We build low-voltage switchboards for factories and data halls, and need a four-pole 700 A moulded case circuit breaker for feeder cables.
It will be a mid-priced catalogue product, about 10,000 a year.

1. Carry 700 A continuously in 40 °C air, at up to 690 V, 50/60 Hz. The neutral is the left pole and switches with the others.
2. Interrupt 100 kA at 480 V. Withstand an 8 kV impulse.
3. Overload: hold at 1.05 times the rating, trip at 1.3 times. This setting is fixed.
4. Short circuit: pickup adjustable from 3,500 to 7,000 A, with one setting at the front for all poles.
5. One handle that shows on, off and tripped. It must trip even when held, need no more than 150 N, and survive a 250 N push.
6. A trip test from the front with the door open and the covers on.
7. At most 310 mm wide, 470 mm high and 170 mm deep, with everything fitted.
8. At most 21 kg.
9. Bolts upright to an earthed steel plate with four M6 bolts, 140 mm apart across and 263 mm apart in height.
10. Supply enters above, load leaves below, at 70 mm pole pitch. Each terminal takes two 253 mm² cables (20.7 mm over the bare strands) or one 50 mm bar end to DIN 43673, on M12.
11. At least 25.4 mm through air between the live parts of neighbouring terminals. No finger may reach them from the front.
12. At most 280 W of heat in total at 700 A.
13. Hot gas from a fault must leave away from the operator.

The maker is a switchgear factory with moulding, press and spring shops. It assembles by hand at benches. It joins copper by resistance heating and has no brazing furnace.

**Design reasoning**

**What the fault and the pitch dictate**

Three demands shape this breaker: 100 kA, the 70 mm pitch, and tripping with the handle held. The steady duty is easier. I allow about 3.5 A/mm² in solid copper, so 700 A needs 200 mm². A strap of 50 x 5 mm gives 250 mm² and 2.8 A/mm², and can neck to 40 mm inside. The heat limit of 280 W is 70 W a pole.

The pitch bites first at the terminals. Two 20.7 mm cables side by side take 41.4 mm. If bare lugs had to stand 25.4 mm apart, each could be only 44.6 mm wide, which leaves 3.2 mm for three walls. Stacking the cables front to back hides the rear clamping screw. So I make the lug 56 mm wide with two 21.5 mm bores, accept 14 mm between lugs, and send the air path round insulating barriers.

**One break or two**

Two breaks in series would share the arc voltage. But the arc liner and chute of one break take about 57 mm of height, and a second set added to this layout would bring 420 mm to 477 mm, over the limit of 470. I choose one break, with the line side above for the arc and the load side below for the trip sensors.

The moving contact is six copper fingers a pole, in two arms of three, each finger 5 mm thick. At their shallowest, about 7 mm, they give 210 mm² and 3.3 A/mm². The arms turn 14 degrees and open the tips by about 24 mm at their near edge. Each arm has its own spring. With the full 4 mm of overtravel a spring gives 73 N, and at the tips a pole has 2 x 73 x 53/105 = 74 N.

The line strap is folded back under the contact, so its current runs against that in the fingers and pushes them open in a heavy fault, before the mechanism moves. A steel U round the gap drives the arc into eleven steel plates, 3 mm thick and 1.6 mm apart. At about 25 V a gap, twelve gaps make 300 V. From phase to neutral a 480 V supply has 277 V rms, but 392 V at its peak. That is a starting point for the breaking tests, no proof.

**A handle that may be held**

A solid link from handle to contacts fails twice: a slow hand would draw an arc, and a held handle would stop a trip. I use a spring toggle. The upper link hangs from a cradle, which a latch holds. Moving the handle carries two springs across the link, and the knee snaps straight after 24 of the handle's 41 degrees. When the latch lets go, the cradle swings and the contacts open wherever the hand is.

Four mechanisms would have to fire together, so one mechanism turns a common crossbar. The middle of four poles is a wall, so the mechanism sits over the third pole. The price is twist, on top of the play in the pins. Of 4 mm drawn overtravel I estimate 2.3 mm left at the farthest pole, where the force falls to about 61 N.

Frames and links are stamped steel. Cradle, latch and yoke are hardened, because they slide or carry the latch load. Pins are cold headed or bought.

**Sensing without electronics**

An electronic trip offers many settings, but the brief wants one fixed overload curve and one adjustable pickup. Transformers, a board and a release magnet would be bought in for functions nobody asked for. A thermal-magnetic trip does both jobs with stampings.

Each pole's current passes through a bronze heater of 39 x 4 mm, necked to 26 mm beside the bimetal. The bimetal pushes a trip bar common to all poles. I estimate that it trips at a rise of 95 K, between 70 to 77 K at 1.05 times the rating and 112 to 127 K at 1.3 times.

For short circuits a steel U round the heater pulls an armature onto the same bar. One dial slides a bar with four ramps: 6.06 mm of slide on a 33 degree ramp moves the armature's finger 3.9 mm at 45 mm radius, or 5 degrees either way. The air gap runs from 2.6 to 6.1 mm. A test button, pressed with a pen, turns the trip bar.

**Case and shop**

The case must resist arcs and stand beside heaters that reach about 130 °C. Base, middle cover, crossbar and arc liners are compression moulded in glass polyester (BMC), with draft and no undercuts. Walls between poles are 12 mm and the floor is 8 mm, or 4 mm at the grooves across its back. Thirteen M5 screws clamp the halves, and tongues in the walls close the joint without gaskets.

Outer covers see no arc, so they are injection moulded in flame-retardant PC-ABS, about 2.5 mm thick. Copper and steel sheet go through dies, which repay themselves at 10,000 a year. Lugs are sawn from one extruded aluminium section. Arc chute walls and vent sheets are die-cut fibre. Screws, nuts, dowels, clips, inserts and braids are bought. The braid, 2 x 95 mm², runs at 3.7 A/mm².

**Order of assembly**

Tips, fingers, braids, heaters and load straps are joined first, as small groups that resistance electrodes can reach. The mechanism is built on the bare crossbar; then contact springs and poles go in from behind, and the pivot rod from the side. Line straps and arc liners go into the base, then this whole group, the trip bar, chutes and vent sheets. The middle cover closes the case. Calibration screws are set through holes in the trip shields, and then the adjusting bar, dial, button and front covers go on. Lugs, rear plates, terminal covers and handle cap come last.

**Against the brief**

1. Current and voltage: conductors sized as above; temperature rise to be tested. Creepage at 690 V has still to be worked out. The neutral is on the left, on the common crossbar.
2. 100 kA and 8 kV: to be tested. As 300 V of arc is below the 392 V peak, the let-through current must first be worked out, and the chute given more plates if contacts and case can't bear it. I aim for at least 8 mm of clearance.
3. Overload: between the two limits by estimate; to be tested.
4. Pickup: 3,500 to 7,000 A by estimate over 120 degrees of dial; to be tested.
5. Handle: three positions met, with tripped at 18.7 and on at 41 degrees from off. Trip-free by layout, to be tested with the handle held on. The force is about 113 N by estimate. A 250 N push at the cap gives 250 x 27.5 mm at its foot, or about 345 N on each of two screws. Both to be tested.
6. Trip test: met. The button's 5 mm of travel turns the trip bar about 12 degrees, and the latch lets go at about 7.
7. Size: met, 280 x 420 x 153 mm with the handle at its highest.
8. Mass: 18.7 kg by estimate, within the limit; to be weighed.
9. Mounting: met with socket head bolts, whose 10 mm heads fit the wells; hexagon heads do not.
10. Conductors: met, for cables and for both forms of bar end. The standard's two-hole form is held by its first hole. The one-hole form, drilled 25 mm from its end, reaches over the strap screws, whose heads would lift it by 3.5 mm, so they are sunk 3.6 mm into the straps. Beside them 174 mm² of copper is left, or 4.0 A/mm² over 9 mm of length, which adds less than 0.1 W a pole. A bar under 7 mm thick needs a shorter bolt, as the M12 x 35 would touch the case's floor. Bare bars leave the covers only 20 mm apart, so the fitting instructions call for heat-shrink sleeves, from 30 mm past the bolt to where neighbouring bars stand at least 25.4 mm apart. The bare part of a bar lies 3 mm further from the walls than a lug does. Where it reaches further in than the lug, the walls are whole for 25 mm in front of a 10 mm bar. So the air path between neighbours is no shorter than with lugs.
11. Terminals: about 26 mm through air by estimate, to be measured. That is too close to 25.4 mm to call met: the path must be worked out with the lugs hard over and the mouldings at their limits, and the rear plates' barriers, round whose outer ends it runs, made to overlap the terminal covers there if it falls short. The covers' slots are at most 5 mm wide, so no finger gets in while the grilles are whole. But their bars run 52 mm from back to front, of which a cable fills about half and a 10 mm bar less. Broken out whole, they let a finger in, so they need break lines at the conductors' height, which aren't in the model yet.
12. Heat: 240 W by estimate; to be tested.
13. Gas: by layout it leaves through the slotted upper end. Whether any gets past the cross walls to the handle's window is to be tested.

Price: not costed.

The weak spots are in the mechanism. Main springs with hooks as wide as their coils would carry about 1,280 MPa there at the snap, where ordinary spring wire bears about 1,260. If the toggle sticks and the handle goes on to its stop, they stretch by 14.3 mm instead of 11.3, which would make it 1,620 MPa. Springs that set or break could leave the contacts half closed and burning. So their end coils are drawn in to hooks of 6.4 mm inside, close round the 6 mm pins. The load's arm shrinks from 6.5 to 4.8 mm and, with the sharper bend counted, the hooks carry about 1,040 MPa at the snap and 1,320 if the toggle sticks. The wire is silicon-chromium steel with a strength of at least 1,900 MPa, and bears three quarters of that, about 1,425. An endurance test must show that the springs take no set. The toggle's closing margin is 1.5 without friction but only about 1.13 at a friction coefficient of 0.15, so the pins need their grease. This margin, and the hooks' 7% if the toggle sticks, have still to be worked out at the springs' tolerances. The latch carries about 600 N and should release up to a coefficient of 0.33.

design.py (build123d, millimetres) builds the pieces and their assembly, and ends with product, the parts list, where each made piece names the folder of its shop programs. Its other words: bodies: what moves as one, the first standing still; joins: how the copies of a body hold; joints: a tree, each at 0 in the pose drawn; stops: copies that meet at the end of a range; loops: pins that close a linkage; followers: pushed along until they touch; springs: their two ends; order: each copy with the way it comes from, and how far; show: about six seconds of the product at work; stands: false if it is held, hung or bolted down; mounted: what a wall, door or bench holds; set: formed after fitting; along: threaded on before the wire is fixed; slings: cloth or cord fast to two bodies; yearly: how many are made in a year; spec: the ratings, loads, sizes and flows of such a product; turn: leaves its place by turning; tools: tool points with their payload. Part 1 of 2:

FILE: design.py
"""Four-pole 700 A moulded case circuit breaker with terminal covers, switched off.

Sizes are given as the breaker lies on its back: x across the poles, u from the middle
toward the line end, d from the back toward the front. All inside the case is
"""
from math import acos, cos, degrees, radians, sin, tan

from build123d import *


def turned(point, angle):
    return Vector(point).rotate(Axis.Z, angle)


def polar(radius, angle):
    return turned((radius, 0), angle)


# Case
PITCH, HALF_H = 70, 210
HALF_W = 2 * PITCH
POLES = [PITCH * (k - 1.5) for k in range(4)]
WALLS = [-PITCH, 0, PITCH]
MECH_X = POLES[2]
SIDES = (-1, 1)
DRAFT, SKIN, PLAY = 0.5, 2.5, 0.2
FLOOR, SPLIT, CEILING, DECK = 8, 68, 99, 104
FACE, FIELD, PANEL, RAIL_TOP = 116, 120, 125, 134
COVER_END, SIDE_END, BODY_END = 124, 147, 164
CHAMBER, SEAT_END = 29, 137.5  # half widths
DUCT, DUCT_DEPTH = (-10, 18), 5
REAR_GROOVES = (43.5, 30.5, -44, -56)
OUTLETS = ((42.5, 3), (32, 6), (-40, 6), (-52, 3))  # u, width
MOUNT_U, MOUNT_WELL = 131.5, 11.5  # M6 bolts, sunk in capped wells
MOUNT_HOLES = [(s * PITCH, e * MOUNT_U) for e in SIDES for s in SIDES]
CASE_SCREWS = [(x, u) for x in (-132.5, *WALLS, 132.5) for u in (-66, 55.5)] + [(x, 110) for x in WALLS]  # M5
CASE_SCREW_SEAT, NUT_SEAT = 98.5, 25
INNER_TONGUES, OUTER_TONGUES = ((-153, -101), (-76, -51), (-13, 32), (49, 153)), ((-117, -101), (-87, -51), (24, 117))
PILOT, BMC_PILOT = 3.5, 3.8  # for the 4.2 screws, which form their thread in thermoplastics and cut it in BMC

# Front covers
MAIN_X, MAIN_PANEL = (-69.7, 139.7), (-65, 135)
NEUTRAL_X, NEUTRAL_PANEL = (-139.7, -70.3), (-135, -75)
FIELD_END, PANEL_U, TRIP_U = 74, (-83, 70), (-113, -83)
WELL_D, WELL_DEPTH = 15, 6
MAIN_SCREWS = [(MECH_X + s * 87.5, u, d - WELL_DEPTH) for s in SIDES for u, d in ((105, FACE), (-58, PANEL))]
NEUTRAL_SCREWS = [(x - PITCH, u, d) for x, u, d in MAIN_SCREWS[:2]]
COVER_SCREWS = MAIN_SCREWS + NEUTRAL_SCREWS
RAIL_IN, RAIL_OUT, RAIL_LENGTH, CHEEK_R = 33, 47, 56, 77
WINDOW_X, WINDOW_U = 20.5, 41
DIAL = (109.5, -97)
BUTTON = (-45, DIAL[1])  # push to trip, flush with its panel

# Terminal covers
SHROUD_FACE, SHROUD_NOSE, PLATE_RIM, COMB_TOP = 110, 105, 18, 38
SHROUD_SCREW_U, POST_TOP, FIN_U = 195.5, 100, 156.5
SLOT_PITCH, SLOTS, SLOT_W = 4.2, 14, 1.8
GRILLE = ((SLOTS - 1) * SLOT_PITCH + SLOT_W) / 2  # half width
SLOT_X = [x + SLOT_PITCH * (k - (SLOTS - 1) / 2) for x in POLES for k in range(SLOTS)]
BARRIER_GROOVE = (2.5, (HALF_H - 4, HALF_H + 3))

# Current path
COPPER, STRAP_W, NECK_W, PAD = 5, 50, 40, 28
PAD_TOP = PAD + COPPER
BOLT_U, STRAP_SCREW_X, STRAP_SCREW_U = 151, 13, 126.5
STRAP_SCREW_SEAT = PAD_TOP - 3.6  # sinks the heads, so that a bar end lies flat
LUG_W, LUG_TANG, LUG_H, LUG_U = 56, 10, 53, (-14.5, 16, 44)
BORE_D, BORE_X, BORE_H, CLAMP_U, CLAMP_D, BOLT_HOLE, WASHER_H = 21.5, 13.5, 23, 30, 20, 13, 3.2
HEATER_T, HEATER_W, HEATER_U, HEATER_LAP, BRAID_LAP = 4, 39, (-136, -60), 17, 12
HEATER_BACK = PAD - HEATER_T
AXLE = Vector(-32, 28)
REACH, TIP_T, OPEN, WIPE, BLOW_OPEN = 105, 2.5, 14, 2.2, 8
CONTACT_U, TIP_SEAT = AXLE.X + REACH, PAD_TOP + 2 * TIP_T - AXLE.Y
ARM_X, ARM_W, BRAID_T, HUB_R, HOOD_X, ROD_D = 7.8, 3 * COPPER, 8, 16, 20.5, 10
SHAFT_END, ROD_END = SEAT_END - 1.5, SEAT_END - 0.9
ARMS_X = [x + s * ARM_X for x in POLES for s in SIDES]
HOOD, HEEL, FINGER_BACK, SPRING_ARM, CONTACT_SPRING = 22.5, 10.2, -3, 53, 22
SHOULDER = Vector(88, 18)  # on the fingers, where they open against a buffer
BUFFER, BUFFER_SIZE, BEAM_TOP = AXLE + turned(SHOULDER, OPEN) - Vector(4.7, 0), (30, 8, 6), 90

# Arc control
EPOXY, SLOT_IRON_H, LINER_U, LINER_TOP = 0.25, 36, (62.5, 83), 74.3
CHUTE_X, PLATE_T, PLATE_L, FIBRE, PLATE_TABS = 25.6, 3, 27, 2, ((6.5, 12.5), (17, 23))
PLATES, PLATE_STEP, CHUTE = 11, Vector(-1, 4.6), Vector(101.25, 61)  # the stack leans along the path of the arc horns
PLATE_PLACES = [PLATE_STEP * (k - PLATES // 2) - Vector((PLATE_TABS[0][0] + PLATE_TABS[1][1]) / 2, 0) for k in range(PLATES)]
CHUTE_H, BAFFLE_U = 2 * (CEILING - PLAY - CHUTE.Y), 120.5

# Toggle mechanism, as (u, d)
YOKE, CRADLE, LATCH, TRIP_BAR = Vector(-10, 55), Vector(22.5, 96), Vector(-65, 62), Vector(-94, SPLIT)
OFF, ON, RESET, TRIPPED, SNAP = 21, 20, 1.35, 18.7, 24  # handle angles
CRADLE_SWING, CRADLE_RESET, LATCH_SWING, BAR_SWING = 14.95, 1, 19, 15
SHEET, LINK_T, LINK_X, LINK_W, FRAME_X, YOKE_X = 2, 3, 3.2, 13, 24, 23.7
UPPER, LOWER, LEAN, PAST_STRAIGHT = 39, 20, 14, 1.5
ANCHOR_R, BRIDGE_R, SHIELD_R, SHIELD_X, SHIELD_ENDS = 61.5, 70.5, 74, 27.5, (34, 148)
BLADE_R, BLADE_X, CAP_TONGUE, CAP_BARB = 95, 20, 6, 81.5
FRAME_PIN, PIN_HOLE, YOKE_PIN, STOP_PIN, SLEEVE_D = 8, 8.15, 6, 5, 10
SLEEVE_L = FRAME_X - LINK_T / 2 - PLAY
CLIP_PLAY, STUD_D, STUD_JOURNAL, STUD_TAIL = 0.1, 4.9, 2.6, 4.45
FRAME_PIN_SIZE, YOKE_PIN_SIZE = (FRAME_PIN, 2 * (FRAME_X + SHEET), 7, 0.95), (YOKE_PIN, 2 * (YOKE_X + PLAY), 5, 0.75)  # diameter, grip, groove, its width
FOOT_X, FEET, HANDLE_SCREW_X, MAIN_SPRING_X = 34.3, ((-85, 9), (41, 12)), 6, 13.35  # feet: u, width
FRAME_SCREWS = [(MECH_X + s * FOOT_X, u) for s in SIDES for u, _ in FEET]
DRIVE = Vector(34, 13)  # on the crossbar
DRIVE_OFF = AXLE + turned(DRIVE, OPEN)
KNEE_ON = AXLE + turned(DRIVE, -WIPE) + polar(LOWER, 90 + LEAN)
LINK_ON = LEAN + PAST_STRAIGHT - 90
HIP = KNEE_ON - polar(UPPER, LINK_ON)
SPAN = (DRIVE_OFF - HIP).length
LINK_OFF = -(DRIVE_OFF - HIP).get_angle(Vector(1, 0)) - degrees(acos((UPPER**2 + SPAN**2 - LOWER**2) / (2 * UPPER * SPAN)))
KNEE, TOGGLE = HIP + polar(UPPER, LINK_OFF), LINK_ON - LINK_OFF
ANCHOR = YOKE + polar(ANCHOR_R, 90 + OFF)
RESET_ARM, CAM_SLOPE = polar(52, 124), -18  # on the yoke, and the face of the cradle that it presses
RESET_PIN = YOKE + turned(RESET_ARM, OFF)
OPEN_STOP = AXLE + turned((60, HOOD + FRAME_PIN / 2 + 1.6), OPEN)  # holds the crossbar until the buffers are in
FRAME_PINS = (CRADLE, LATCH, OPEN_STOP)
SPRING_WAY = (ANCHOR - KNEE).normalized()
SPRING_ENDS = (KNEE - SPRING_WAY * 3, ANCHOR + SPRING_WAY * YOKE_PIN / 2)  # inside the hooks
ROLLER, ROLLER_SIZE, LATCH_BACK, LATCH_HOLE = Vector(3.5, 18), (8, 3.1, 3.2), -2, 2.98  # on the latch
CATCH = LATCH + ROLLER - Vector(0.8, ROLLER_SIZE[0] / 2)  # the cradle's tip, just past the roller's centre
LATCH_STOP = LATCH + turned((LATCH_BACK - STOP_PIN / 2, 11.5), LATCH_SWING)
LATCH_PEG, BAR_PEG = Vector(2.5, -9), Vector(0, -3.4)  # the spring has twice the lever on the latch, which resets against the bar
LEDGE, BITE, LEDGE_END = Vector(0, -10), 1.2, -22  # on the trip bar, where the latch's tail rests
LATCH_SPRING_X, LATCH_SPRING_WAY = MECH_X + 7.7, (LATCH + LATCH_PEG - TRIP_BAR - BAR_PEG).normalized()
LATCH_SPRING_ENDS = (TRIP_BAR + BAR_PEG - LATCH_SPRING_WAY * 1.2, LATCH + LATCH_PEG + LATCH_SPRING_WAY * 1.5)

# Thermal-magnetic trip
ARMATURE = Vector(-106, 44)
IRON, IRON_X, POLE_FACE, POLE_ARM, POLE_HALF = 3, 22, 34, 21, 11
AIR_GAP, GAP_RANGE = 12, 5  # degrees of the armature at the dial's middle, and either way: about 3,500 to 7,000 A
BIMETAL_RIVETS, MAGNET_RIVETS = [(s * 7, -103) for s in SIDES], [(s * 11, -80) for s in SIDES]
BIMETAL_U, BIMETAL_TOE, BIMETAL_T, BIMETAL_W, COLLAR = -114, -97, 1, 32, 1
CALIBRATION_D, CALIBRATION_GAP, PADDLE_ARM, PADDLE_FACE = 80, 1.1, 14.5, 5.2
ARMATURE_X, BRACKET_X, BRACKET_HOLE, FINGER_TOP, FINGER_ANGLE = 15.5, 15.8, 3.97, 45, 79.5
CRANK, CRANK_PIN, DIAL_R, DIAL_SWING, RAMP = 7, 4, 11, 60, 33
SLIDE = CRANK * sin(radians(DIAL_SWING))
BAR_X, BAR_U, BAR_FLOOR = (-102, 128), (-118.5, -85.5), DECK - SKIN - PLAY
RAMP_X, RAMP_HALF = [x + ARMATURE_X - SHEET for x in POLES], SLIDE + 2.5
DIAL_SEAT, PANEL_CEILING = BAR_FLOOR + SKIN, FIELD - 3
BUTTON_TRAVEL, BUTTON_WELL = 5, 94
BUTTON_SEAT = DIAL_SEAT + BUTTON_TRAVEL
SPRING_U = ARMATURE.X + POLE_ARM
ARMATURE_SEAT = ARMATURE + turned((POLE_ARM - 5.5, POLE_FACE - ARMATURE.Y), AIR_GAP)

# Springs: wire, outside, active coils, free length, fitted length
SPRINGS = {
    "main": (3.2, 16.2, 11.5, 54.3, (SPRING_ENDS[1] - SPRING_ENDS[0]).length),  # silicon-chromium wire, end coils drawn in to hooks 6.4 inside
    "contact": (1.8, 13, 5, 24.9, CONTACT_SPRING),
    "armature": (0.8, 7.6, 12, 46.5, ARMATURE_SEAT.Y - FLOOR),
    "dial": (1.5, 18, 2.5, 20, PANEL_CEILING - DIAL_SEAT - SKIN),
    "button": (0.8, 10.6, 5, 19, BUTTON_SEAT - BUTTON_WELL),
    "latch": (0.6, 5, 28, 24, (LATCH_SPRING_ENDS[1] - LATCH_SPRING_ENDS[0]).length),
}

CUT = Mode.SUBTRACT
ON_FLOOR = (Align.CENTER, Align.CENTER, Align.MIN)
HANGING = (Align.CENTER, Align.CENTER, Align.MAX)


# Features. A span is (from, to), or a half width about the middle.
def span(size, inset=0):
    low, high = sorted(size) if isinstance(size, tuple) else (-size, size)
    return low + inset, high - inset


def about(middle, half):
    return middle - half, middle + half


def patch(xs, ys, mode=Mode.ADD, at=(0,)):
    (x0, x1), (y0, y1) = span(xs), span(ys)
    with Locations(*[(x + x0, y0) for x in at]):
        Rectangle(x1 - x0, y1 - y0, align=Align.MIN, mode=mode)


def discs(diameter, points, mode=Mode.ADD):
    with Locations(*points):
        Circle(diameter / 2, mode=mode)


def outline(*corners, r=0):
    with BuildSketch(mode=Mode.PRIVATE) as shape:
        Polygon(*map(Vector, corners), align=None)
        if r:
            fillet(shape.vertices(), r)
    add(shape.sketch)


def block(xs, us, d0, d1, mode=Mode.ADD, at=(0,)):
    with BuildSketch(mode=Mode.PRIVATE) as plan:
        patch(xs, us, at=at)
    drafted(plan, d0, d1, mode)


def boss(diameter, points, d0, d1, mode=Mode.ADD):
    with BuildSketch(mode=Mode.PRIVATE) as plan:
        discs(diameter, points)
    drafted(plan, d0, d1, mode)


def nut_pockets(flats, points, d0, d1, turn=30):
    with BuildSketch(mode=Mode.PRIVATE) as plan:
        with Locations(*points):
            RegularPolygon(flats / 2, 6, major_radius=False, rotation=turn)
    drafted(plan, d0, d1, CUT)


def drafted(plan, d0, d1, mode=Mode.ADD, plane=Plane.XY, draft=DRAFT):
    """Pads or pockets that narrow by the draft from d0 to d1."""
    pads = [Solid.extrude_taper(face, (0, 0, abs(d1 - d0)), draft) for face in plan.sketch.faces()]
    add([plane.offset(d0) * (pad if d1 > d0 else pad.mirror(Plane.XY)) for pad in pads], mode=mode)


def bore(diameter, points, d0, d1, plane=Plane.XY, mode=CUT):
    with BuildSketch(plane.offset(d0), mode=Mode.PRIVATE) as plan:
        discs(diameter, points)
    extrude(plan.sketch, d1 - d0, mode=mode)


def ridge(section, xs, d0, d1, mode=Mode.ADD):
    """A side section run across xs, with drafted ends."""
    with BuildPart(mode=Mode.PRIVATE) as run:
        extrude(section.sketch, HALF_H, both=True)
        block(xs, 2 * HALF_H, d0, d1, Mode.INTERSECT)
    add(run.part, mode=mode)


def strip(middle_line, thickness, radius, plane, half_width):
    """Bent strip, with the inner radius of its bends."""
    with BuildSketch(plane, mode=Mode.PRIVATE) as section:
        with BuildLine():
            FilletPolyline(*middle_line, radius=radius + thickness / 2)
        trace(line_width=thickness)
    extrude(section.sketch, half_width, both=True)


def channel(inside, floor, top, thickness, radius):
    """A U of sheet with its legs at both sides, to be trimmed to its side view."""
    x, z = inside + thickness / 2, floor + (thickness if top < floor else -thickness) / 2
    strip([(-x, top), (-x, z), (x, z), (x, top)], thickness, radius, Plane.XZ, PITCH)


# Case
def duct_walls(inner):
    for s in SIDES:
        block((s * (HALF_W - DUCT_DEPTH - 4), s * (HALF_W - 3)), span(DUCT, -4), inner, SPLIT)


def side_ducts(outer):
    for s in SIDES:
        block((s * (HALF_W - DUCT_DEPTH - 0.5), s * (HALF_W + 2)), DUCT, outer, SPLIT, CUT)


def baffle_grooves(end):
    for e in SIDES:
        block(CHAMBER + 2.6, about(e * BAFFLE_U, 1.5), SPLIT, end, CUT, POLES)


def labyrinth(play, mode):
    """Tongues on the middle cover's walls and spigots round its screws or, with play, their grooves in the base."""
    low = SPLIT - 4 - play
    for walls, tongues in ((WALLS, INNER_TONGUES), ((3 - HALF_W, HALF_W - 3), OUTER_TONGUES)):
        for us in tongues:
            block(1.2 + play, span(us, -play), SPLIT, low, mode, walls)
    for diameter, points in ((8.6, CASE_SCREWS), (11, MOUNT_HOLES)):
        boss(diameter + 2 * play, points, SPLIT, low, mode)


def rear_pockets():
    nut_pockets(8.6, CASE_SCREWS, 0, NUT_SEAT)
    nut_pockets(7.6, FRAME_SCREWS, 0, NUT_SEAT)


def base_form():
    with BuildPart() as form:
        block(HALF_W, SIDE_END, SPLIT, 0)
        block(HALF_W - 3.6, BODY_END, SPLIT, 0)
        side_ducts(0)
        for u in REAR_GROOVES:
            block(HALF_W + 1, about(u, 2.5), 0, 4, CUT)
        for e in SIDES:  # T slots for the rear plates
            for half, end in ((2.5, BODY_END + 5), (4.2, FIN_U + 3.7)):
                block(half, (e * (FIN_U - 0.3), e * end), 0, SPLIT, CUT, WALLS)
        rear_pockets()
    return form.part


def make_base():
    with BuildPart() as seat:
        block(SEAT_END, about(AXLE.X, HUB_R + 0.55), SPLIT, AXLE.Y - HUB_R - 0.15)
        fillet(seat.edges().filter_by(Axis.X).group_by(Axis.Z)[0], HUB_R + 0.1)
    with BuildPart() as base:
        add(base_form())
        block(CHAMBER, BODY_END + 5, SPLIT, FLOOR, CUT, POLES)
        duct_walls(FLOOR)
        side_ducts(0)
        boss(13, [(x, u) for x, u in CASE_SCREWS if x not in WALLS], FLOOR, SPLIT)
        boss(17, MOUNT_HOLES, FLOOR, SPLIT)
        rear_pockets()
        for e in SIDES:  # terminal platforms, each with a captive M12 flange nut
            for xs, (u0, u1) in ((30, (120, 124.5)), (18, (160, 163)), ((8, 18), (122, 162)), ((-18, -8), (122, 162)), (13, (136.5, 162))):
                block(xs, (e * u0, e * u1), FLOOR, PAD, at=POLES)
            nuts = [(x, e * BOLT_U) for x in POLES]
            boss(26.6, nuts, PAD, PAD - 3.8, CUT)
            nut_pockets(18.5, nuts, PAD, PAD - 12.2, turn=0)
            boss(BOLT_HOLE, nuts, PAD - 12, FLOOR, CUT)
            boss(BMC_PILOT, [(x + s * STRAP_SCREW_X, e * STRAP_SCREW_U) for x in POLES for s in SIDES], PAD, FLOOR + 2, CUT)
        block(HEATER_W / 2 + 0.3, span(HEATER_U, -3), PAD, HEATER_BACK, CUT, POLES)
        for s in SIDES:  # ledges for the arc chutes
            block((s * CHUTE_X, s * 31), about(CHUTE.X, 15), FLOOR, CHUTE.Y - CHUTE_H / 2, at=POLES)
        boss(5.6, [(x, SPRING_U) for x in POLES], FLOOR, POLE_FACE - 2)  # guides for the armature springs
        baffle_grooves(PAD_TOP)
        labyrinth(PLAY, CUT)
        add(seat.part, mode=CUT)
        bore(8.3, [TRIP_BAR], -SEAT_END, SEAT_END, Plane.YZ)
        boss(6, CASE_SCREWS, SPLIT, NUT_SEAT, CUT)
        boss(5, FRAME_SCREWS, SPLIT, NUT_SEAT, CUT)
        for mouth in (0, SPLIT):
            boss(7.2, MOUNT_HOLES, mouth, SPLIT / 2, CUT)
    return base.part


def middle_form():
    with BuildPart() as form:
        block(HALF_W, COVER_END, SPLIT, DECK)
        block(PITCH / 2 - CHAMBER - 0.1, BODY_END, SPLIT, DECK, at=WALLS)  # the walls run on between the exhausts
        boss(16, MOUNT_HOLES, SPLIT, DECK)
        for e in SIDES:  # grooves for the terminal covers' ribs and the rear plates' fins
            block(1.3, (e * (COVER_END + 0.5), e * (BODY_END + 1)), DECK, POST_TOP, CUT, WALLS)
            block(2.2, (e * FIN_U, e * (BODY_END + 1)), DECK, SPLIT, CUT, WALLS)
        side_ducts(DECK)
        for s in SIDES:
            for u, width in OUTLETS:
                block((s * (HALF_W - 4), s * (HALF_W + 1)), about(u, width / 2), DECK, DECK - width - 2, CUT)
    return form.part


def make_middle_cover():
    width, length, height = BUFFER_SIZE
    with BuildPart() as cover:
        add(middle_form())
        block(CHAMBER, COVER_END + 1, SPLIT, CEILING, CUT, POLES)
        duct_walls(CEILING)
        side_ducts(DECK)
        baffle_grooves(CEILING)
        boss(12.5, [(x, u) for x, u in CASE_SCREWS if x not in WALLS], CEILING, SPLIT)
        block(CHAMBER + 1, about(LINER_U[0] + 3, 2), CEILING, LINER_TOP + PLAY, at=POLES)  # two walls between arc and mechanism
        block(CHAMBER + 1, about(BUFFER.X, length / 2 + SKIN), CEILING, SPLIT + 2, at=POLES)
        block(width / 2 + 0.1, about(BUFFER.X, length / 2 + 0.1), SPLIT, BUFFER.Y + height, CUT, POLES)
        caps = about(AXLE.X, HUB_R + 0.3)  # tongues that cap the crossbar's seats
        block(PITCH / 2 - CHAMBER, caps, SPLIT, AXLE.Y + 8, at=WALLS)
        for s in SIDES:
            block((s * (POLES[3] + CHAMBER), s * (SEAT_END - PLAY)), caps, SPLIT, AXLE.Y + 8)
            for u, _ in FEET:
                block((s * (FRAME_X - SKIN), s * (FOOT_X + 5.1)), about(u, 6.4), SPLIT, SPLIT + 8, CUT, [MECH_X])
        bore(2 * HUB_R + 0.3, [AXLE], -HALF_W, HALF_W, Plane.YZ)
        bore(8.3, [TRIP_BAR], -SEAT_END, SEAT_END, Plane.YZ)
        labyrinth(0, Mode.ADD)
        boss(16, [BUTTON], CEILING, BUTTON_WELL - 4)
        for x, u, d in COVER_SCREWS:
            boss(16, [(x, u)], DECK, d - SKIN)
            if d - 18 < CEILING:
                boss(15, [(x, u)], CEILING, d - 18)
        middle_openings()
        block(span(BAR_X, -SLIDE - 0.5), span(BAR_U, -PLAY), DECK, BAR_FLOOR, CUT)
        boss(5.9, CASE_SCREWS, SPLIT - 4, CASE_SCREW_SEAT, CUT)
        boss(7.2, MOUNT_HOLES, SPLIT - 4, SPLIT + 6, CUT)
    return cover.part


def middle_openings(mode=CUT):
    block(about(MECH_X, 28.5), about(YOKE.X, 62), DECK, CEILING, mode)
    block(about(MECH_X, 28.5), (BUFFER.X - 8, YOKE.X + 62), DECK, BEAM_TOP, mode)  # the handle's shield passes over this wall
    block(RAMP_HALF + SLIDE + 0.5, (BAR_U[0], -104), DECK, CEILING, mode, RAMP_X)
    for diameter, points, floor in ((11.4, [BUTTON], BUTTON_WELL), (8.6, [BUTTON], BUTTON_WELL - 4), (9, CASE_SCREWS, CASE_SCREW_SEAT), (MOUNT_WELL, MOUNT_HOLES, SPLIT + 6)):
        boss(diameter, points, DECK, floor, mode)
    for x, u, d in COVER_SCREWS:
        boss(8.4, [(x, u)], d - SKIN, d - 15.5, mode)


def front_form(xs, panel, inset=0):
    """The outside of a front cover or, inset by its wall, the room under it."""
    i, (low, high) = inset, about(YOKE.X, RAIL_LENGTH)
    with BuildPart() as form:
        block(span(xs, i), COVER_END - 0.4 - i, DECK, FACE - i)
        block(span(xs, i), span((0.4 - COVER_END, FIELD_END), i), DECK, FIELD - i)
        with BuildSketch(Plane.YZ, mode=Mode.PRIVATE) as crown:
            outline((PANEL_U[0], FACE - i), (PANEL_U[1], FACE - i), (PANEL_U[1], FIELD - i), (high, PANEL - i), (low, PANEL - i), (PANEL_U[0], FIELD - i))
        ridge(crown, span(panel, i), FACE - i, RAIL_TOP)
        if xs == MAIN_X:  # handle surround: two arched rails with a sunk drum between them
            with BuildSketch(Plane.YZ, mode=Mode.PRIVATE) as arch:
                with BuildLine():
                    ThreePointArc((high, PANEL - i), (YOKE.X, RAIL_TOP - i), (low, PANEL - i))
                    Line((low, PANEL - i), (high, PANEL - i))
                make_face()
            ridge(arch, about(MECH_X, RAIL_OUT - i), FIELD, RAIL_TOP + 1)
            with BuildSketch(Plane.YZ, mode=Mode.PRIVATE) as dish:
                outline((low, RAIL_TOP + 1), (low, PANEL - i), (low + 13, FIELD - i), (high - 13, FIELD - i), (high, PANEL - i), (high, RAIL_TOP + 1))
                discs(2 * (CHEEK_R - i), [YOKE], CUT)
            ridge(dish, about(MECH_X, RAIL_IN + i), RAIL_TOP + 1, FACE, CUT)
    return form.part


def screw_wells(screws, mode=CUT):
    for x, u, d in screws:
        boss(WELL_D, [(x, u)], d + WELL_DEPTH, d, mode)


def front_cover(xs, panel, screws):
    form, room = front_form(xs, panel), front_form(xs, panel, SKIN)
    with BuildPart() as cover:
        add(form)
        rims = [cover.faces().filter_by(Plane.XY).filter_by_position(Axis.Z, d - 0.1, d + 0.1).sort_by(SortBy.AREA)[-1].outer_wire() for d in (FACE, FIELD)]
        chamfer(rims[0].edges().sort_by(Axis.Y)[1:] + rims[1].edges(), 0.8)
        add(room, mode=CUT)
        for x, u, d in screws:
            boss(WELL_D + 6, [(x, u)], d + WELL_DEPTH - 1.5, d - SKIN)
            bore(7, [(x, u)], d - SKIN, d)
        screw_wells(screws)
        with BuildSketch(Plane.XY.offset(FIELD)):  # the line round the rating panel
            patch(span(panel, -1.2), (PANEL_U[0], PANEL_U[1] + 1.2))
            patch(panel, PANEL_U, CUT)
            patch(span(xs, -1), (PANEL_U[0] - 1, PANEL_U[0]))
        extrude(amount=-0.7, mode=CUT)
    return cover.part


def trip_window(inset=0):
    patch(span(MAIN_PANEL, inset), span(TRIP_U, inset))
    patch(about(MECH_X, 8 + inset), about(TRIP_U[0], 3 + inset), CUT)


def make_main_cover():
    shell = front_cover(MAIN_X, MAIN_PANEL, MAIN_SCREWS)
    with BuildPart() as cover:
        add(shell)
        block(about(MECH_X, WINDOW_X + 0.1), about(YOKE.X, WINDOW_U), RAIL_TOP, FACE, CUT)
        with BuildSketch(Plane.XY.offset(FIELD)):
            trip_window()
        extrude(amount=-SKIN, mode=CUT)
        with BuildSketch(Plane.XY.offset(FACE)):  # knock-out for a handle lock
            with Locations((MECH_X, FIELD_END + 7)):
                Rectangle(22, 10)
                Rectangle(20, 8, mode=CUT)
        extrude(amount=-0.8, mode=CUT)
    return cover.part


def make_neutral_cover():
    return front_cover(NEUTRAL_X, NEUTRAL_PANEL, NEUTRAL_SCREWS)


def trip_panel_room(mode=CUT):
    block(span(MAIN_PANEL, 2.3), (BAR_U[0], TRIP_U[1] - 0.5), DECK, FIELD - 4.6, mode)
    block(span(MAIN_PANEL, 2.3), (TRIP_U[0] + 5.5, TRIP_U[1] - 2.5), DECK, PANEL_CEILING, mode)


def make_trip_panel():
    top = FIELD - 0.7
    with BuildPart() as panel:
        block(span(MAIN_PANEL, 0.1), (BAR_U[0] - 2, TRIP_U[1] + 1.5), DECK, FIELD - SKIN - 0.1)
        with BuildSketch(Plane.XY.offset(top)):
            trip_window(0.25)
        extrude(amount=-2)
        trip_panel_room()
        boss(14, [DIAL], top - 1, DIAL_SEAT + SKIN + 0.6)
        boss(8.4, [DIAL], DIAL_SEAT, top, CUT)
        boss(9, [BUTTON], top - 1, BUTTON_SEAT + SKIN)
        boss(4.4, [BUTTON], BUTTON_SEAT, top, CUT)
        with BuildSketch(Plane.XY.offset(top)):  # ticks for 5 to 10 times the rated current, and field lines
            with Locations(DIAL), PolarLocations(7.5, 6, 90 - DIAL_SWING, 2 * DIAL_SWING, endpoint=True):
                Rectangle(3, 1)
            patch(0.5, TRIP_U, at=(75, 93))
        extrude(amount=-0.4, mode=CUT)
    return panel.part


def make_dial():
    height = FIELD - DIAL_SEAT
    with BuildPart() as dial:
        Cylinder(DIAL_R, SKIN, align=ON_FLOOR)
        boss(8.1, [(0, 0)], SKIN, height)
        boss(3.6, [(0, 0)], 0, height - 5, CUT)
        bore(CRANK_PIN, [(0, CRANK)], 0, -2.2, mode=Mode.ADD)
        block(0.6, (-2.2, 5), height, height - 2.5, CUT)
    return dial.part


def make_adjusting_bar():
    """Its four ramps are the back stops of the armatures, and so set their air gaps."""
    u, half = (ARMATURE + polar(FINGER_TOP, FINGER_ANGLE + AIR_GAP)).X - 3, RAMP_HALF
    rise = half * tan(radians(RAMP))
    with BuildPart() as bar:
        block(BAR_X, BAR_U, SKIN, 0)
        with BuildSketch(mode=Mode.PRIVATE) as ramps:
            for x in RAMP_X:
                outline((x - half, u + rise), (x - half, u + rise - 3), (x + half - 1, u - rise - 2.4), (x + half, u - rise - 2.4), (x + half, u - rise))
        drafted(ramps, 0, ARMATURE.Y + FINGER_TOP - 2 - BAR_FLOOR)
        with BuildSketch():
            with Locations((DIAL[0], DIAL[1] + CRANK * cos(radians(DIAL_SWING)) + 2.1)):  # the slot's end stops the dial at its last ticks
                SlotCenterToCenter(4, CRANK_PIN + PLAY, rotation=90)
            with Locations(BUTTON):
                SlotCenterToCenter(2 * SLIDE, 11.6)
        extrude(amount=SKIN, mode=CUT)
    return bar.part


def make_test_button():
    """Pressed with a pen, its cone turns the trip bar."""
    tip = TRIP_BAR.Y + PADDLE_ARM - PLAY - BUTTON_SEAT
    with BuildPart() as button:
        with BuildSketch(Plane.XZ):
            outline((0, tip), (0.7, tip), (3.95, tip + 4.6), (4.15, 0), (7.5, 0), (7.5, SKIN), (0, SKIN))
        revolve(axis=Axis.Z)
        boss(4, [(0, 0)], SKIN, FIELD - 0.7 - BUTTON_SEAT)
    return button.part


def shroud_form(inset=0):
    """The outside of a terminal cover or, inset by its wall, the room under it."""
    i, start = inset, COVER_END - 5 - inset
    with BuildPart() as form:
        with BuildSketch(Plane.YZ, mode=Mode.PRIVATE) as side:
            with BuildLine():
                nose = (HALF_H - 0.8 - i, SHROUD_NOSE - i)
                Polyline((BODY_END, SHROUD_FACE - i), (start, SHROUD_FACE - i), (start, PLATE_RIM), (HALF_H - i, PLATE_RIM), nose)
                TangentArc((BODY_END, SHROUD_FACE - i), nose, tangent=(1, 0))
            make_face()
        ridge(side, HALF_W - i, PLATE_RIM, FACE)
        if inset:
            block(5.5, (HALF_H - 7, HALF_H + 3), SHROUD_FACE, PLATE_RIM, CUT, WALLS)
        else:
            block(*BARRIER_GROOVE, SHROUD_FACE, PLATE_RIM, CUT, WALLS)
    return form.part


def shroud_steps(mode=CUT):
    block(HALF_W + 30, (0, SIDE_END + 0.7), PLATE_RIM, SPLIT + PLAY, mode)
    block(HALF_W + 30, (0, COVER_END + 0.7), SPLIT, SHROUD_FACE, mode)


def groove_heads(mode=CUT):
    block(4.2, about(BARRIER_GROOVE[1][0] - PLAY, 1.1), FACE, SHROUD_NOSE - 3, mode, WALLS)


def make_terminal_cover():
    """The fitter breaks out the bars of the grille, which opens it to the rear edge for the cables."""
    form, room = shroud_form(), shroud_form(SKIN)
    screws = [(x, SHROUD_SCREW_U) for x in WALLS]
    with BuildPart() as cover:
        add(form)
        add(room, mode=CUT)
        shroud_steps()
        for us, root in (((COVER_END + 1, SHROUD_SCREW_U - 5.5), SHROUD_FACE - 2), ((SHROUD_SCREW_U, HALF_H - 6), SHROUD_NOSE)):
            block(1, us, root, POST_TOP, at=WALLS)  # ribs close the walls between the poles
        boss(MOUNT_WELL - 0.6, MOUNT_HOLES[2:], SHROUD_FACE - 2, POST_TOP)
        boss(MOUNT_WELL - 3.8, MOUNT_HOLES[2:], POST_TOP, SHROUD_FACE - SKIN, CUT)
        groove_heads()
        boss(13, screws, SHROUD_NOSE + 1.5, POST_TOP)
        boss(9.2, screws, SHROUD_FACE, POST_TOP + SKIN, CUT)
        bore(4.9, screws, POST_TOP, POST_TOP + SKIN)
        block(10, about(SHROUD_SCREW_U, 1), SHROUD_FACE, SHROUD_NOSE + 1.7, CUT, WALLS)  # for sealing wires
        block(GRILLE + PLAY, about(HALF_H, 4), PLATE_RIM, COMB_TOP + PLAY, CUT, POLES)
        with BuildSketch(Plane.XZ.offset(-HALF_H)):
            patch(SLOT_W / 2, (COMB_TOP + 1.5, 92), at=SLOT_X)
            patch(GRILLE - 1, (95, 100), at=POLES)
        extrude(amount=4, mode=CUT)
    return cover.part


def rear_plate_hollows(mode=CUT):
    for end, top in ((190, POST_TOP - SKIN), (200.5, POST_TOP - 17), (203.5, PLATE_RIM - 3)):
        block(3.8, (BODY_END + 3.2, end), 0, top, mode, WALLS)


def make_rear_plate():
    """Slides into the base's T slots from behind; the terminal cover's screws keep it there."""
    rim, half, start = PLATE_RIM - PLAY, HALF_W - 0.3, BODY_END + 0.3
    with BuildPart() as plate:
        block(half, (SIDE_END, HALF_H), 0, rim)
        block(GRILLE - SLOT_W / 2, (HALF_H - 3, HALF_H), 0, COMB_TOP, at=POLES)
        block(half - SKIN, (COVER_END, HALF_H - SKIN), COMB_TOP, SKIN, CUT)
        block(half - 3, (COVER_END, start), SKIN, 0, CUT)
        block(SLOT_W / 2, about(HALF_H, 4), COMB_TOP, 15, CUT, SLOT_X)
        block(6.3, (start - PLAY, HALF_H - 7), 0, POST_TOP, at=WALLS)  # barriers between the lugs
        block(6.3, (HALF_H - 10, HALF_H - 1), 0, rim, at=WALLS)
        rear_plate_hollows()
        block(2.2, (FIN_U, BODY_END + 2.5), 0, POST_TOP, at=WALLS)  # fins that keep 25.4 through air from lug to lug
        block(3.9, (FIN_U, FIN_U + 3.4), 0, SPLIT, at=WALLS)
        block(*BARRIER_GROOVE, rim, 0, CUT, WALLS)
        boss(PILOT, [(x, SHROUD_SCREW_U) for x in WALLS], POST_TOP, POST_TOP - 14.5, CUT)
    return plate.part


# Handle, about the yoke's pivot, pointing along z
def blade_half(radius):
    return 5.5 + (BLADE_R - radius) * tan(radians(4))


def blade_section(low, high, inset=0):
    outline(*[(s * (blade_half(r) - inset), r) for s, r in ((-1, low), (1, low), (1, high), (-1, high))])


def handle_hollows(mode=CUT):
    for xs in (1.8, (10.2, 17.5), (-17.5, -10.2)):
        block(xs, 3.8, BRIDGE_R, BLADE_R - CAP_TONGUE - 2, mode)
    boss(PILOT, [(s * HANDLE_SCREW_X, 0) for s in SIDES], BRIDGE_R, BLADE_R - CAP_TONGUE - 2, mode)


def cap_notches(reach=1, mode=CUT):
    with Locations(*[(s * (BLADE_X - 1 + reach), 0, CAP_BARB - 1.5) for s in SIDES]):
        Box(2 * reach, 16, 3.2, mode=mode)


def make_handle():
    with BuildPart() as handle:
        with BuildSketch(Plane.YZ, mode=Mode.PRIVATE) as shield:
            outline((0, 0), *[polar(150, angle) for angle in SHIELD_ENDS])
            Circle(SHIELD_R, mode=Mode.INTERSECT)
            Circle(SHIELD_R - SKIN, mode=CUT)
        ridge(shield, SHIELD_X, 30, BLADE_R)
        block(5, (-SHIELD_R, -53), SHIELD_R, 30, CUT, [s * (FRAME_X + 4.2) for s in SIDES])  # its tail passes between the frames
        with BuildSketch(Plane.YZ, mode=Mode.PRIVATE) as blade:
            blade_section(SHIELD_R - 2, BLADE_R)
        ridge(blade, BLADE_X, BRIDGE_R, BLADE_R + 1)
        block(BLADE_X - 0.5, 10, SHIELD_R - 2, BRIDGE_R)
        handle_hollows()
        cap_notches()
        block(17, 2.1, BLADE_R, BLADE_R - CAP_TONGUE - PLAY, CUT)
    return handle.part


def make_handle_cap():
    """Wider than the cover's window, so it snaps over the blade once the cover is on; a blade behind a leg frees it."""
    top, low, leg = BLADE_R + 3, CHEEK_R + 1.5, BLADE_X + 1.2
    with BuildPart() as cap:
        with BuildSketch(mode=Mode.PRIVATE) as clasp:
            patch(BLADE_X + 3.5, (low, top))
            fillet(vertices().group_by(Axis.Y)[-1], 2)
            half = [(BLADE_X + 0.4, low), (BLADE_X - 0.6, CAP_BARB - 0.6), (BLADE_X - 0.6, CAP_BARB), (leg, CAP_BARB), (leg, BLADE_R - 1), (BLADE_X, BLADE_R)]
            Polygon(*half, *[(-x, z) for x, z in half[::-1]], align=None, mode=CUT)
        for s in SIDES:
            drafted(clasp, 0, s * blade_half(BLADE_R - 4), plane=Plane.XZ)
        with Locations((0, 0, BLADE_R + 1)):
            Box(33, 4, CAP_TONGUE + 1, align=HANGING)
    return cap.part


# Current path
def strap_screws(e):
    return [(s * STRAP_SCREW_X, e * STRAP_SCREW_U) for s in SIDES]


def terminal_holes(e, drilled=True):
    """The pad takes an M12 lug or, by its first hole, a DIN 43673 bar end 50 wide."""
    bore(BOLT_HOLE, [(0, e * BOLT_U)], PAD, PAD_TOP)
    if drilled:
        bore(5, strap_screws(e), PAD, PAD_TOP)
        bore(8.6, strap_screws(e), STRAP_SCREW_SEAT, PAD_TOP)


def neck(width, us, low):
    with BuildSketch(Plane.XY.offset(low), mode=Mode.PRIVATE) as sides:
        patch(5, us, at=[s * (width / 2 + 5) for s in SIDES])
        fillet(sides.vertices(), 3)
    extrude(sides.sketch, PAD_TOP - low, mode=CUT)


def make_line_strap(drilled=True):
    """Looped back, so that a fault current repels the fingers; its end is the arc runner."""
    high, low = PAD + COPPER / 2, FLOOR + COPPER / 2
    with BuildPart() as strap:
        strip([(BODY_END, high), (112, high), (112, low), (54.5, low), (54.5, high), (104, high)], COPPER, COPPER, Plane.YZ, STRAP_W / 2)
        neck(NECK_W, (40, LINER_U[1] + 3), FLOOR)
        neck(NECK_W, (60, 108), PAD)
        terminal_holes(1, drilled)
    return strap.part


def make_load_strap():
    with BuildPart() as strap:
        with BuildSketch(Plane.XY.offset(PAD)):
            patch(STRAP_W / 2, (-BODY_END, HEATER_U[0] + HEATER_LAP))
            fillet(vertices(), COPPER / 2)
        extrude(amount=COPPER)
        terminal_holes(-1)
    return strap.part


def make_heater():
    """About 23 W at 700 A; the neck keeps its heat at the bimetal and away from the terminal."""
    with BuildPart() as heater:
        with BuildSketch(Plane.XY.offset(HEATER_BACK)):
            patch(HEATER_W / 2, HEATER_U)
            fillet(vertices(), HEATER_T / 2)
            discs(5, strap_screws(-1), CUT)
            discs(4.2, BIMETAL_RIVETS + MAGNET_RIVETS, CUT)
            discs(8.5, [(0, SPRING_U)], CUT)
        extrude(amount=HEATER_T)
        neck(26, about(BIMETAL_U - 2, 4), HEATER_BACK)
    return heater.part


def make_lug():
    """For two 500 kcmil cables, on an M12 bolt."""
    toe, step, end = LUG_U
    with BuildPart() as lug:
        with BuildSketch(Plane.YZ):
            outline((toe, 0), (end, 0), (end, LUG_H), (step, LUG_H), (step, LUG_TANG), (toe, LUG_TANG), r=1.5)
        extrude(amount=LUG_W / 2, both=True)
        bore(BORE_D, [(s * BORE_X, BORE_H) for s in SIDES], -step, -end, Plane.XZ)
        bore(CLAMP_D, [(s * BORE_X, CLAMP_U) for s in SIDES], BORE_H, LUG_H)
        bore(BOLT_HOLE, [(0, 0)], 0, LUG_TANG)
    return lug.part


def braid():
    """From under the heater's end, one tail to each arm, slack enough for its swing."""
    high, low, belly = HEATER_BACK - BRAID_T / 2, FLOOR + BRAID_T / 2 + 0.3, -HEEL - BRAID_T / 2
    start, end = HEATER_U[1] - BRAID_LAP, AXLE + turned((17, belly), OPEN)
    dip = end - polar((end.Y - low) / sin(radians(OPEN)), OPEN)
    with BuildPart() as shunt:
        for s in SIDES:
            strip([(start, high), (HEATER_U[1] + 3, high), (HEATER_U[1] + 12, low), dip, end], BRAID_T, 3, Plane.YZ.offset(s * ARM_X), ARM_W / 2)
        with Locations((0, start + BRAID_LAP / 2, high)):
            Box(2 * ARM_X, BRAID_LAP, BRAID_T)
    return shunt.part


def make_finger():
    """Its horn leads the arc off the tip and into the plates."""
    with BuildPart() as finger:
        with BuildSketch():
            outline((-17, HEEL), (-17, 3), (-7, -HEEL), (20, -HEEL), (26, -13), (68.5, -13), (83.5, TIP_SEAT), (REACH + 8, TIP_SEAT), (124, 18), (124, 24), (118, 24),
                    (108, SHOULDER.Y), SHOULDER, SHOULDER - polar(10.5, -OPEN), (63.5, FINGER_BACK), (16, FINGER_BACK), (6, HEEL), r=2.5)
            Circle(ROD_D / 2 + 0.1, mode=CUT)
        extrude(amount=COPPER / 2, both=True)
    return finger.part


def contact_tip(width, length):
    with BuildPart() as tip:
        with BuildSketch():
            RectangleRounded(width, length, 1)
        extrude(amount=TIP_T)
    return tip.part


def make_moving_tip():
    return contact_tip(ARM_W, 12)


def make_fixed_tip():
    return contact_tip(32, 14)


def finger_pockets(mode=CUT):
    """Room for the fingers and their springs; a floor under the lower link keeps it from the live parts."""
    with BuildPart(mode=Mode.PRIVATE) as room:
        for us, roof in (((-24, 0), HEEL), ((-11, 14), HEEL + 1.3), ((0, 66), FINGER_BACK + 9.3)):
            block(ARM_X + ARM_W / 2 + 0.8, us, -20, roof, at=POLES)
        boss(13.8, [(x, SPRING_ARM) for x in ARMS_X], 0, FINGER_BACK + CONTACT_SPRING)
        block(4.5, (DRIVE.X - 17.5, DRIVE.X + 10), HEEL, DRIVE.Y - LINK_W / 2 - 3, CUT, [MECH_X])
    add(room.part, mode=mode)


def rod_cores(way, mode=CUT):
    """Slots from front and back in turn core out the shaft, and together form the bore for the pivot rod."""
    r, mouth = ROD_D / 2 + 0.1, way * HOOD
    spans = [(x + s * 22, x + s * 32) for x in POLES for s in SIDES] if way > 0 else [about(x, 22.6) for x in POLES] + [about(x, 3.6) for x in WALLS]
    with BuildSketch(Plane.YZ, mode=Mode.PRIVATE) as slot:
        outline((-r, 0), (r, 0), (r + 0.3, mouth), (-r - 0.3, mouth))
        Circle(r)
    for xs in spans:
        ridge(slot, xs, mouth, -mouth, mode)


def make_crossbar(drilled=True):
    """One moulding with a hood over each pole."""
    with BuildPart() as bar:
        with BuildSketch(Plane.YZ, mode=Mode.PRIVATE) as hood:
            outline((-22, 0), (63, 0), (62, HOOD), (44, HOOD), (41, 20), (28, 20), (22, 16.5), (-14, 16.5), (-21, 13))
            fillet(vertices().filter_by(lambda v: v.Y > 0), 2)
        with BuildSketch(Plane.YZ, mode=Mode.PRIVATE) as cheeks:
            outline((-22, 0), (-14, -13), (-4, -HUB_R - 0.4), (4, -HUB_R - 0.4), (63, 0))
        with BuildSketch(Plane.YZ, mode=Mode.PRIVATE) as shaft:
            Circle(HUB_R)
        for section, reach in ((hood, HOOD + 1), (cheeks, -HOOD)):
            ridge(shaft, SHAFT_END, 0, reach)
            for x in POLES:
                ridge(section, about(x, HOOD_X), 0, reach)
        finger_pockets()
        for way in SIDES:
            rod_cores(way)
        block(LINK_T / 2 + 0.35, (DRIVE.X - 15, DRIVE.X + 7.5), HOOD, DRIVE.Y - LINK_W / 2 - 0.5, CUT, [MECH_X])
        if drilled:
            bore(6.05, [DRIVE], 0, HALF_W, Plane.YZ)
    return bar.part


def make_pivot_rod():
    """Shut in between the side walls of the base."""
    with BuildPart() as rod:
        Cylinder(ROD_D / 2, 2 * ROD_END)
    return rod.part


def make_buffer():
    with BuildPart() as buffer:
        Box(*BUFFER_SIZE, align=ON_FLOOR)
    return buffer.part


# Arc control
def make_slot_iron():
    """Its legs stand beside the contact gap, inside the arc liner."""
    with BuildPart() as motor:
        channel(IRON_X, 0, SLOT_IRON_H, IRON, 2)
        Box(PITCH, 14, PITCH, mode=Mode.INTERSECT)
        bore(4, [(0, 0)], -IRON, 0)
    return motor.part


def make_anvil():
    """Props the fixed contact within the strap's loop."""
    with BuildPart() as anvil:
        Box(NECK_W, 12, PAD - IRON - FLOOR - COPPER - 2 * EPOXY, align=ON_FLOOR)
    return anvil.part


def liner_room(mode=CUT):
    """For the line strap's loop and the slot iron."""
    with BuildSketch(Plane.YZ, mode=Mode.PRIVATE) as loop:
        outline((51.4, FLOOR), (90, FLOOR), (90, PAD_TOP), (51.8, PAD_TOP))
        fillet(vertices().group_by(Axis.Y)[-1].sort_by(Axis.X)[0], 2 * COPPER - 0.5)
    ridge(loop, NECK_W / 2 + 0.6, FLOOR, SPLIT, mode)
    block(IRON_X + IRON + 1, about(CONTACT_U, 8), FLOOR, PAD_TOP, mode)
    block(IRON / 2 + 1, about(CONTACT_U, 8), FLOOR, PAD + SLOT_IRON_H + 1, mode, [s * (IRON_X + IRON / 2) for s in SIDES])


def make_arc_liner():
    """Walls the contact gap, and covers the slot iron and the bend of the line strap."""
    with BuildPart() as liner:
        block(CHAMBER - 0.7, LINER_U, FLOOR, LINER_TOP)
        block(NECK_W / 2, (48.5, LINER_U[0] + 2), FLOOR, SPLIT - 4)
        with BuildSketch(Plane.YZ, mode=Mode.PRIVATE) as way:
            outline((40, 16), (55.5, PAD_TOP + 2), (CONTACT_U - 9, PAD_TOP + 2), (CONTACT_U - 8.8, PAD), (90, PAD), (90, CEILING), (40, CEILING))
        ridge(way, 17.5, LINER_TOP, FLOOR, CUT)
        liner_room()
    return liner.part


def make_arc_plate(staked=True):
    """Every other plate is turned over, which staggers the tabs."""
    with BuildPart() as plate:
        with BuildSketch():
            half = [(2, 14), (16.5, 6), (18, 0), (CHUTE_X, 0), (CHUTE_X, PLATE_L)]
            outline(*half, *[(-x, u) for x, u in half[::-1]], r=1.5)
            for s, tab in zip(SIDES, PLATE_TABS):
                patch((s * CHUTE_X, s * (CHUTE_X + FIBRE + 0.8)), tab)
                if staked:
                    patch(0.4, span(tab, -0.6), at=[s * (CHUTE_X + FIBRE + 0.4)])
        extrude(amount=PLATE_T / 2, both=True)
    return plate.part


def make_chute_wall():
    """The left wall; turned end for end, it is the right one."""
    with BuildPart() as wall:
        with BuildSketch():
            Rectangle(BAFFLE_U - FIBRE / 2 - LINER_U[1] - 0.6, CHUTE_H)
            for k, place in enumerate(PLATE_PLACES):
                patch(PLATE_TABS[k % 2], about(place.Y, PLATE_T / 2), CUT, [place.X])
        extrude(amount=FIBRE / 2, both=True)
    return wall.part


def end_sheet(vented):
    with BuildPart() as sheet:
        with BuildSketch():
            patch(CHAMBER + 2, (PAD_TOP, CEILING - PLAY))
            if vented:
                with Locations((0, (PAD_TOP + CEILING) / 2)), GridLocations(8.1, 20.1, 7, 3):
                    SlotOverall(17, 5, rotation=90, mode=CUT)
            else:  # key and socket reach the calibration screw and its nut
                discs(11, [(0, CALIBRATION_D)], CUT)
        extrude(amount=FIBRE / 2, both=True)
    return sheet.part


def make_baffle():
    return end_sheet(vented=True)


def make_trip_shield():
    return end_sheet(vented=False)


# Mechanism, greased at its pins and latch
def make_right_frame():
    x, top, ear = FRAME_X + SHEET / 2, SPLIT + SHEET / 2, STOP_PIN / 2 + 3
    (start, _), (_, end) = [about(u, width / 2) for u, width in FEET]
    with BuildPart() as frame:
        with BuildSketch(Plane.YZ.offset(FRAME_X)):
            outline((start, 54), (-30, 54), (-20, 47), (end, 47), (end, 62), (CRADLE.X + 9, 62), CRADLE + Vector(8, 8), CRADLE + Vector(-8, 8), (0, 66),
                    (-50, 66), LATCH_STOP + Vector(3, ear), LATCH_STOP + Vector(-ear, ear), (LATCH_STOP.X - ear, 62), (start, 62), r=1.5)
        extrude(amount=SHEET)
        for u, width in FEET:
            strip([(x, 58), (x, top), (FOOT_X + 4.7, top)], SHEET, 1.5 * SHEET, Plane.XZ.offset(-u), width / 2)
            bore(4.3, [(FOOT_X, u)], SPLIT, SPLIT + SHEET)
        bore(PIN_HOLE, FRAME_PINS, 0, CHAMBER, Plane.YZ)
        bore(5, [YOKE, LATCH_STOP], 0, CHAMBER, Plane.YZ)
    return frame.part


def make_left_frame():
    return mirror(make_right_frame(), Plane.YZ)


def make_yoke(drilled=True):
    half = turned(CRADLE - YOKE, ON).X - SLEEVE_D / 2  # at ON its edge meets the cradle's sleeves
    horn = turned(LATCH - YOKE, -OFF - RESET) + Vector(-6.5, SLEEVE_D / 2)  # at reset it meets the latch's
    with BuildPart() as yoke:
        channel(YOKE_X - SHEET, BRIDGE_R - SHEET, -10, SHEET, 1.5 * SHEET)
        with BuildSketch(Plane.YZ):
            outline((-8, -8), (8, -8), (half, 36), (half, 80), (-half, 80), (-half, 56), RESET_ARM + Vector(-3, 7), horn, (-18, horn.Y), (-8, 20), r=2)
            discs(PIN_HOLE, [(0, 0)], CUT)
            discs(YOKE_PIN + PLAY, [RESET_ARM, (0, ANCHOR_R)] if drilled else [RESET_ARM], CUT)
        extrude(amount=CHAMBER, both=True, mode=Mode.INTERSECT)
        bore(4.7, [(s * HANDLE_SCREW_X, 0) for s in SIDES], ANCHOR_R, BRIDGE_R)
    return yoke.part


def make_cradle():
    tip, hip = CATCH - CRADLE, HIP - CRADLE
    cam = RESET_PIN - CRADLE - polar(YOKE_PIN / 2, 90 + CAM_SLOPE)
    with BuildPart() as cradle:
        with BuildSketch():
            with BuildLine():
                heel = turned(tip, CRADLE_SWING + 3)  # the arc keeps the latch back until the reset
                FilletPolyline(heel, (-60.5, -36), (-48.5, -26), (-26.5, -13), (8.5, -8.5), (8.5, 8.5), hip + (-2.8, 6.5), hip + (-6.5, 2.8), hip + (-7.5, -8),
                               cam + polar(19, CAM_SLOPE), cam - polar(3.3, CAM_SLOPE), tip + (5.7, 0), tip, radius=1)
                ThreePointArc(tip, turned(tip, 9), heel)
            make_face()
            discs(PIN_HOLE, [(0, 0)], CUT)
            discs(6.15, [hip], CUT)
        extrude(amount=LINK_T / 2, both=True)
    return cradle.part


def make_upper_link():
    nose = turned(CRADLE - HIP - polar(SLEEVE_D / 2 + 3.5, 55), -LINK_ON)  # stops the knee just past straight
    with BuildPart() as link:
        with BuildSketch():
            with Locations((UPPER / 2, 0)):
                SlotCenterToCenter(UPPER, LINK_W)
            outline((4, 0), (24, 0), nose + (3.3, 0), nose - Vector(3.3, 0))
            discs(7, [nose])
            discs(5.96, [(0, 0), (UPPER, 0)], CUT)
        extrude(amount=LINK_T / 2, both=True)
    return link.part


def make_lower_link():
    with BuildPart() as link:
        with BuildSketch():
            with Locations((LOWER / 2, 0)):
                SlotCenterToCenter(LOWER, LINK_W)
            discs(6.05, [(0, 0)], CUT)
            discs(5.96, [(LOWER, 0)], CUT)
        extrude(amount=LINK_T / 2, both=True)
    return link.part


def make_latch(drilled=True):
    """One of two plates, with the roller between them."""
    tail, head = TRIP_BAR + LEDGE - LATCH, ROLLER.X - LATCH_BACK
    with BuildPart() as latch:
        with BuildSketch():
            outline(tail, (0, tail.Y), (7, 0), ROLLER + (3.5, 0), ROLLER - Vector(head, 0), (LATCH_BACK, 5), tail + (0, 4.5))
            Circle(8)
            discs(2 * head, [ROLLER])
            discs(9, [LATCH_PEG])
            for amount in (1.5, -1.5):  # rounds the inside corners
                offset(amount=amount)
            discs(PIN_HOLE, [(0, 0)], CUT)
            if drilled:
                discs(LATCH_HOLE, [ROLLER, LATCH_PEG], CUT)
        extrude(amount=LINK_T / 2, both=True)
    return latch.part


def make_latch_roller():
    return tube(*ROLLER_SIZE)

def make_trip_bar():
    """Built as it is moulded: y toward the front, z toward the load end."""
    with BuildPart() as bar:
        bore(8, [(0, 0)], 0.8 - SEAT_END, SEAT_END - 0.8, Plane.YZ, Mode.ADD)
        for face in (-2, 2):  # paddles
            block((-5, 17), (0, PADDLE_ARM), 0, face, at=POLES)
            block((BUTTON[0] - 4, POLES[1]), (0, PADDLE_ARM), 0, face)
            block(about(LATCH_SPRING_X, 2.7), (-5, -2), 2 * face, 0, CUT)
        block((-5, 17), (PADDLE_ARM - 5, PADDLE_ARM), 0, PADDLE_FACE, at=POLES)  # struck by calibration screws and armatures
        block((MECH_X - 11, MECH_X + 5), (LEDGE_END, 0), 0, 3.8)
        block((MECH_X - 11, MECH_X + 5), (LEDGE_END, LEDGE.Y), 0, -BITE)
        for diameter, start in ((2.4, 0), (3.6, 0.6 - BAR_PEG.Y)):  # headed peg for the latch spring
            bore(diameter, [(LATCH_SPRING_X, 0)], start, 2 - BAR_PEG.Y, Plane.XZ, Mode.ADD)
    return bar.part


def pin_profile(diameter, grip):
    r = diameter / 2
    return [(0, -2), (r + 1.5, -2), (r + 1.5, 0), (r, 0), (r, grip + 2.1), (r - 0.3, grip + 2.4), (0, grip + 2.4)]


def headed_pin(diameter, grip, groove, width):
    """With a groove for a DIN 6799 clip."""
    with BuildPart() as pin:
        with BuildSketch(Plane.XZ):
            outline(*pin_profile(diameter, grip))
            patch((groove / 2, diameter), (grip + CLIP_PLAY, grip + CLIP_PLAY + width), CUT)
        revolve(axis=Axis.Z)
    return pin.part


def make_frame_pin():
    return headed_pin(*FRAME_PIN_SIZE)


def make_yoke_pin():
    return headed_pin(*YOKE_PIN_SIZE)
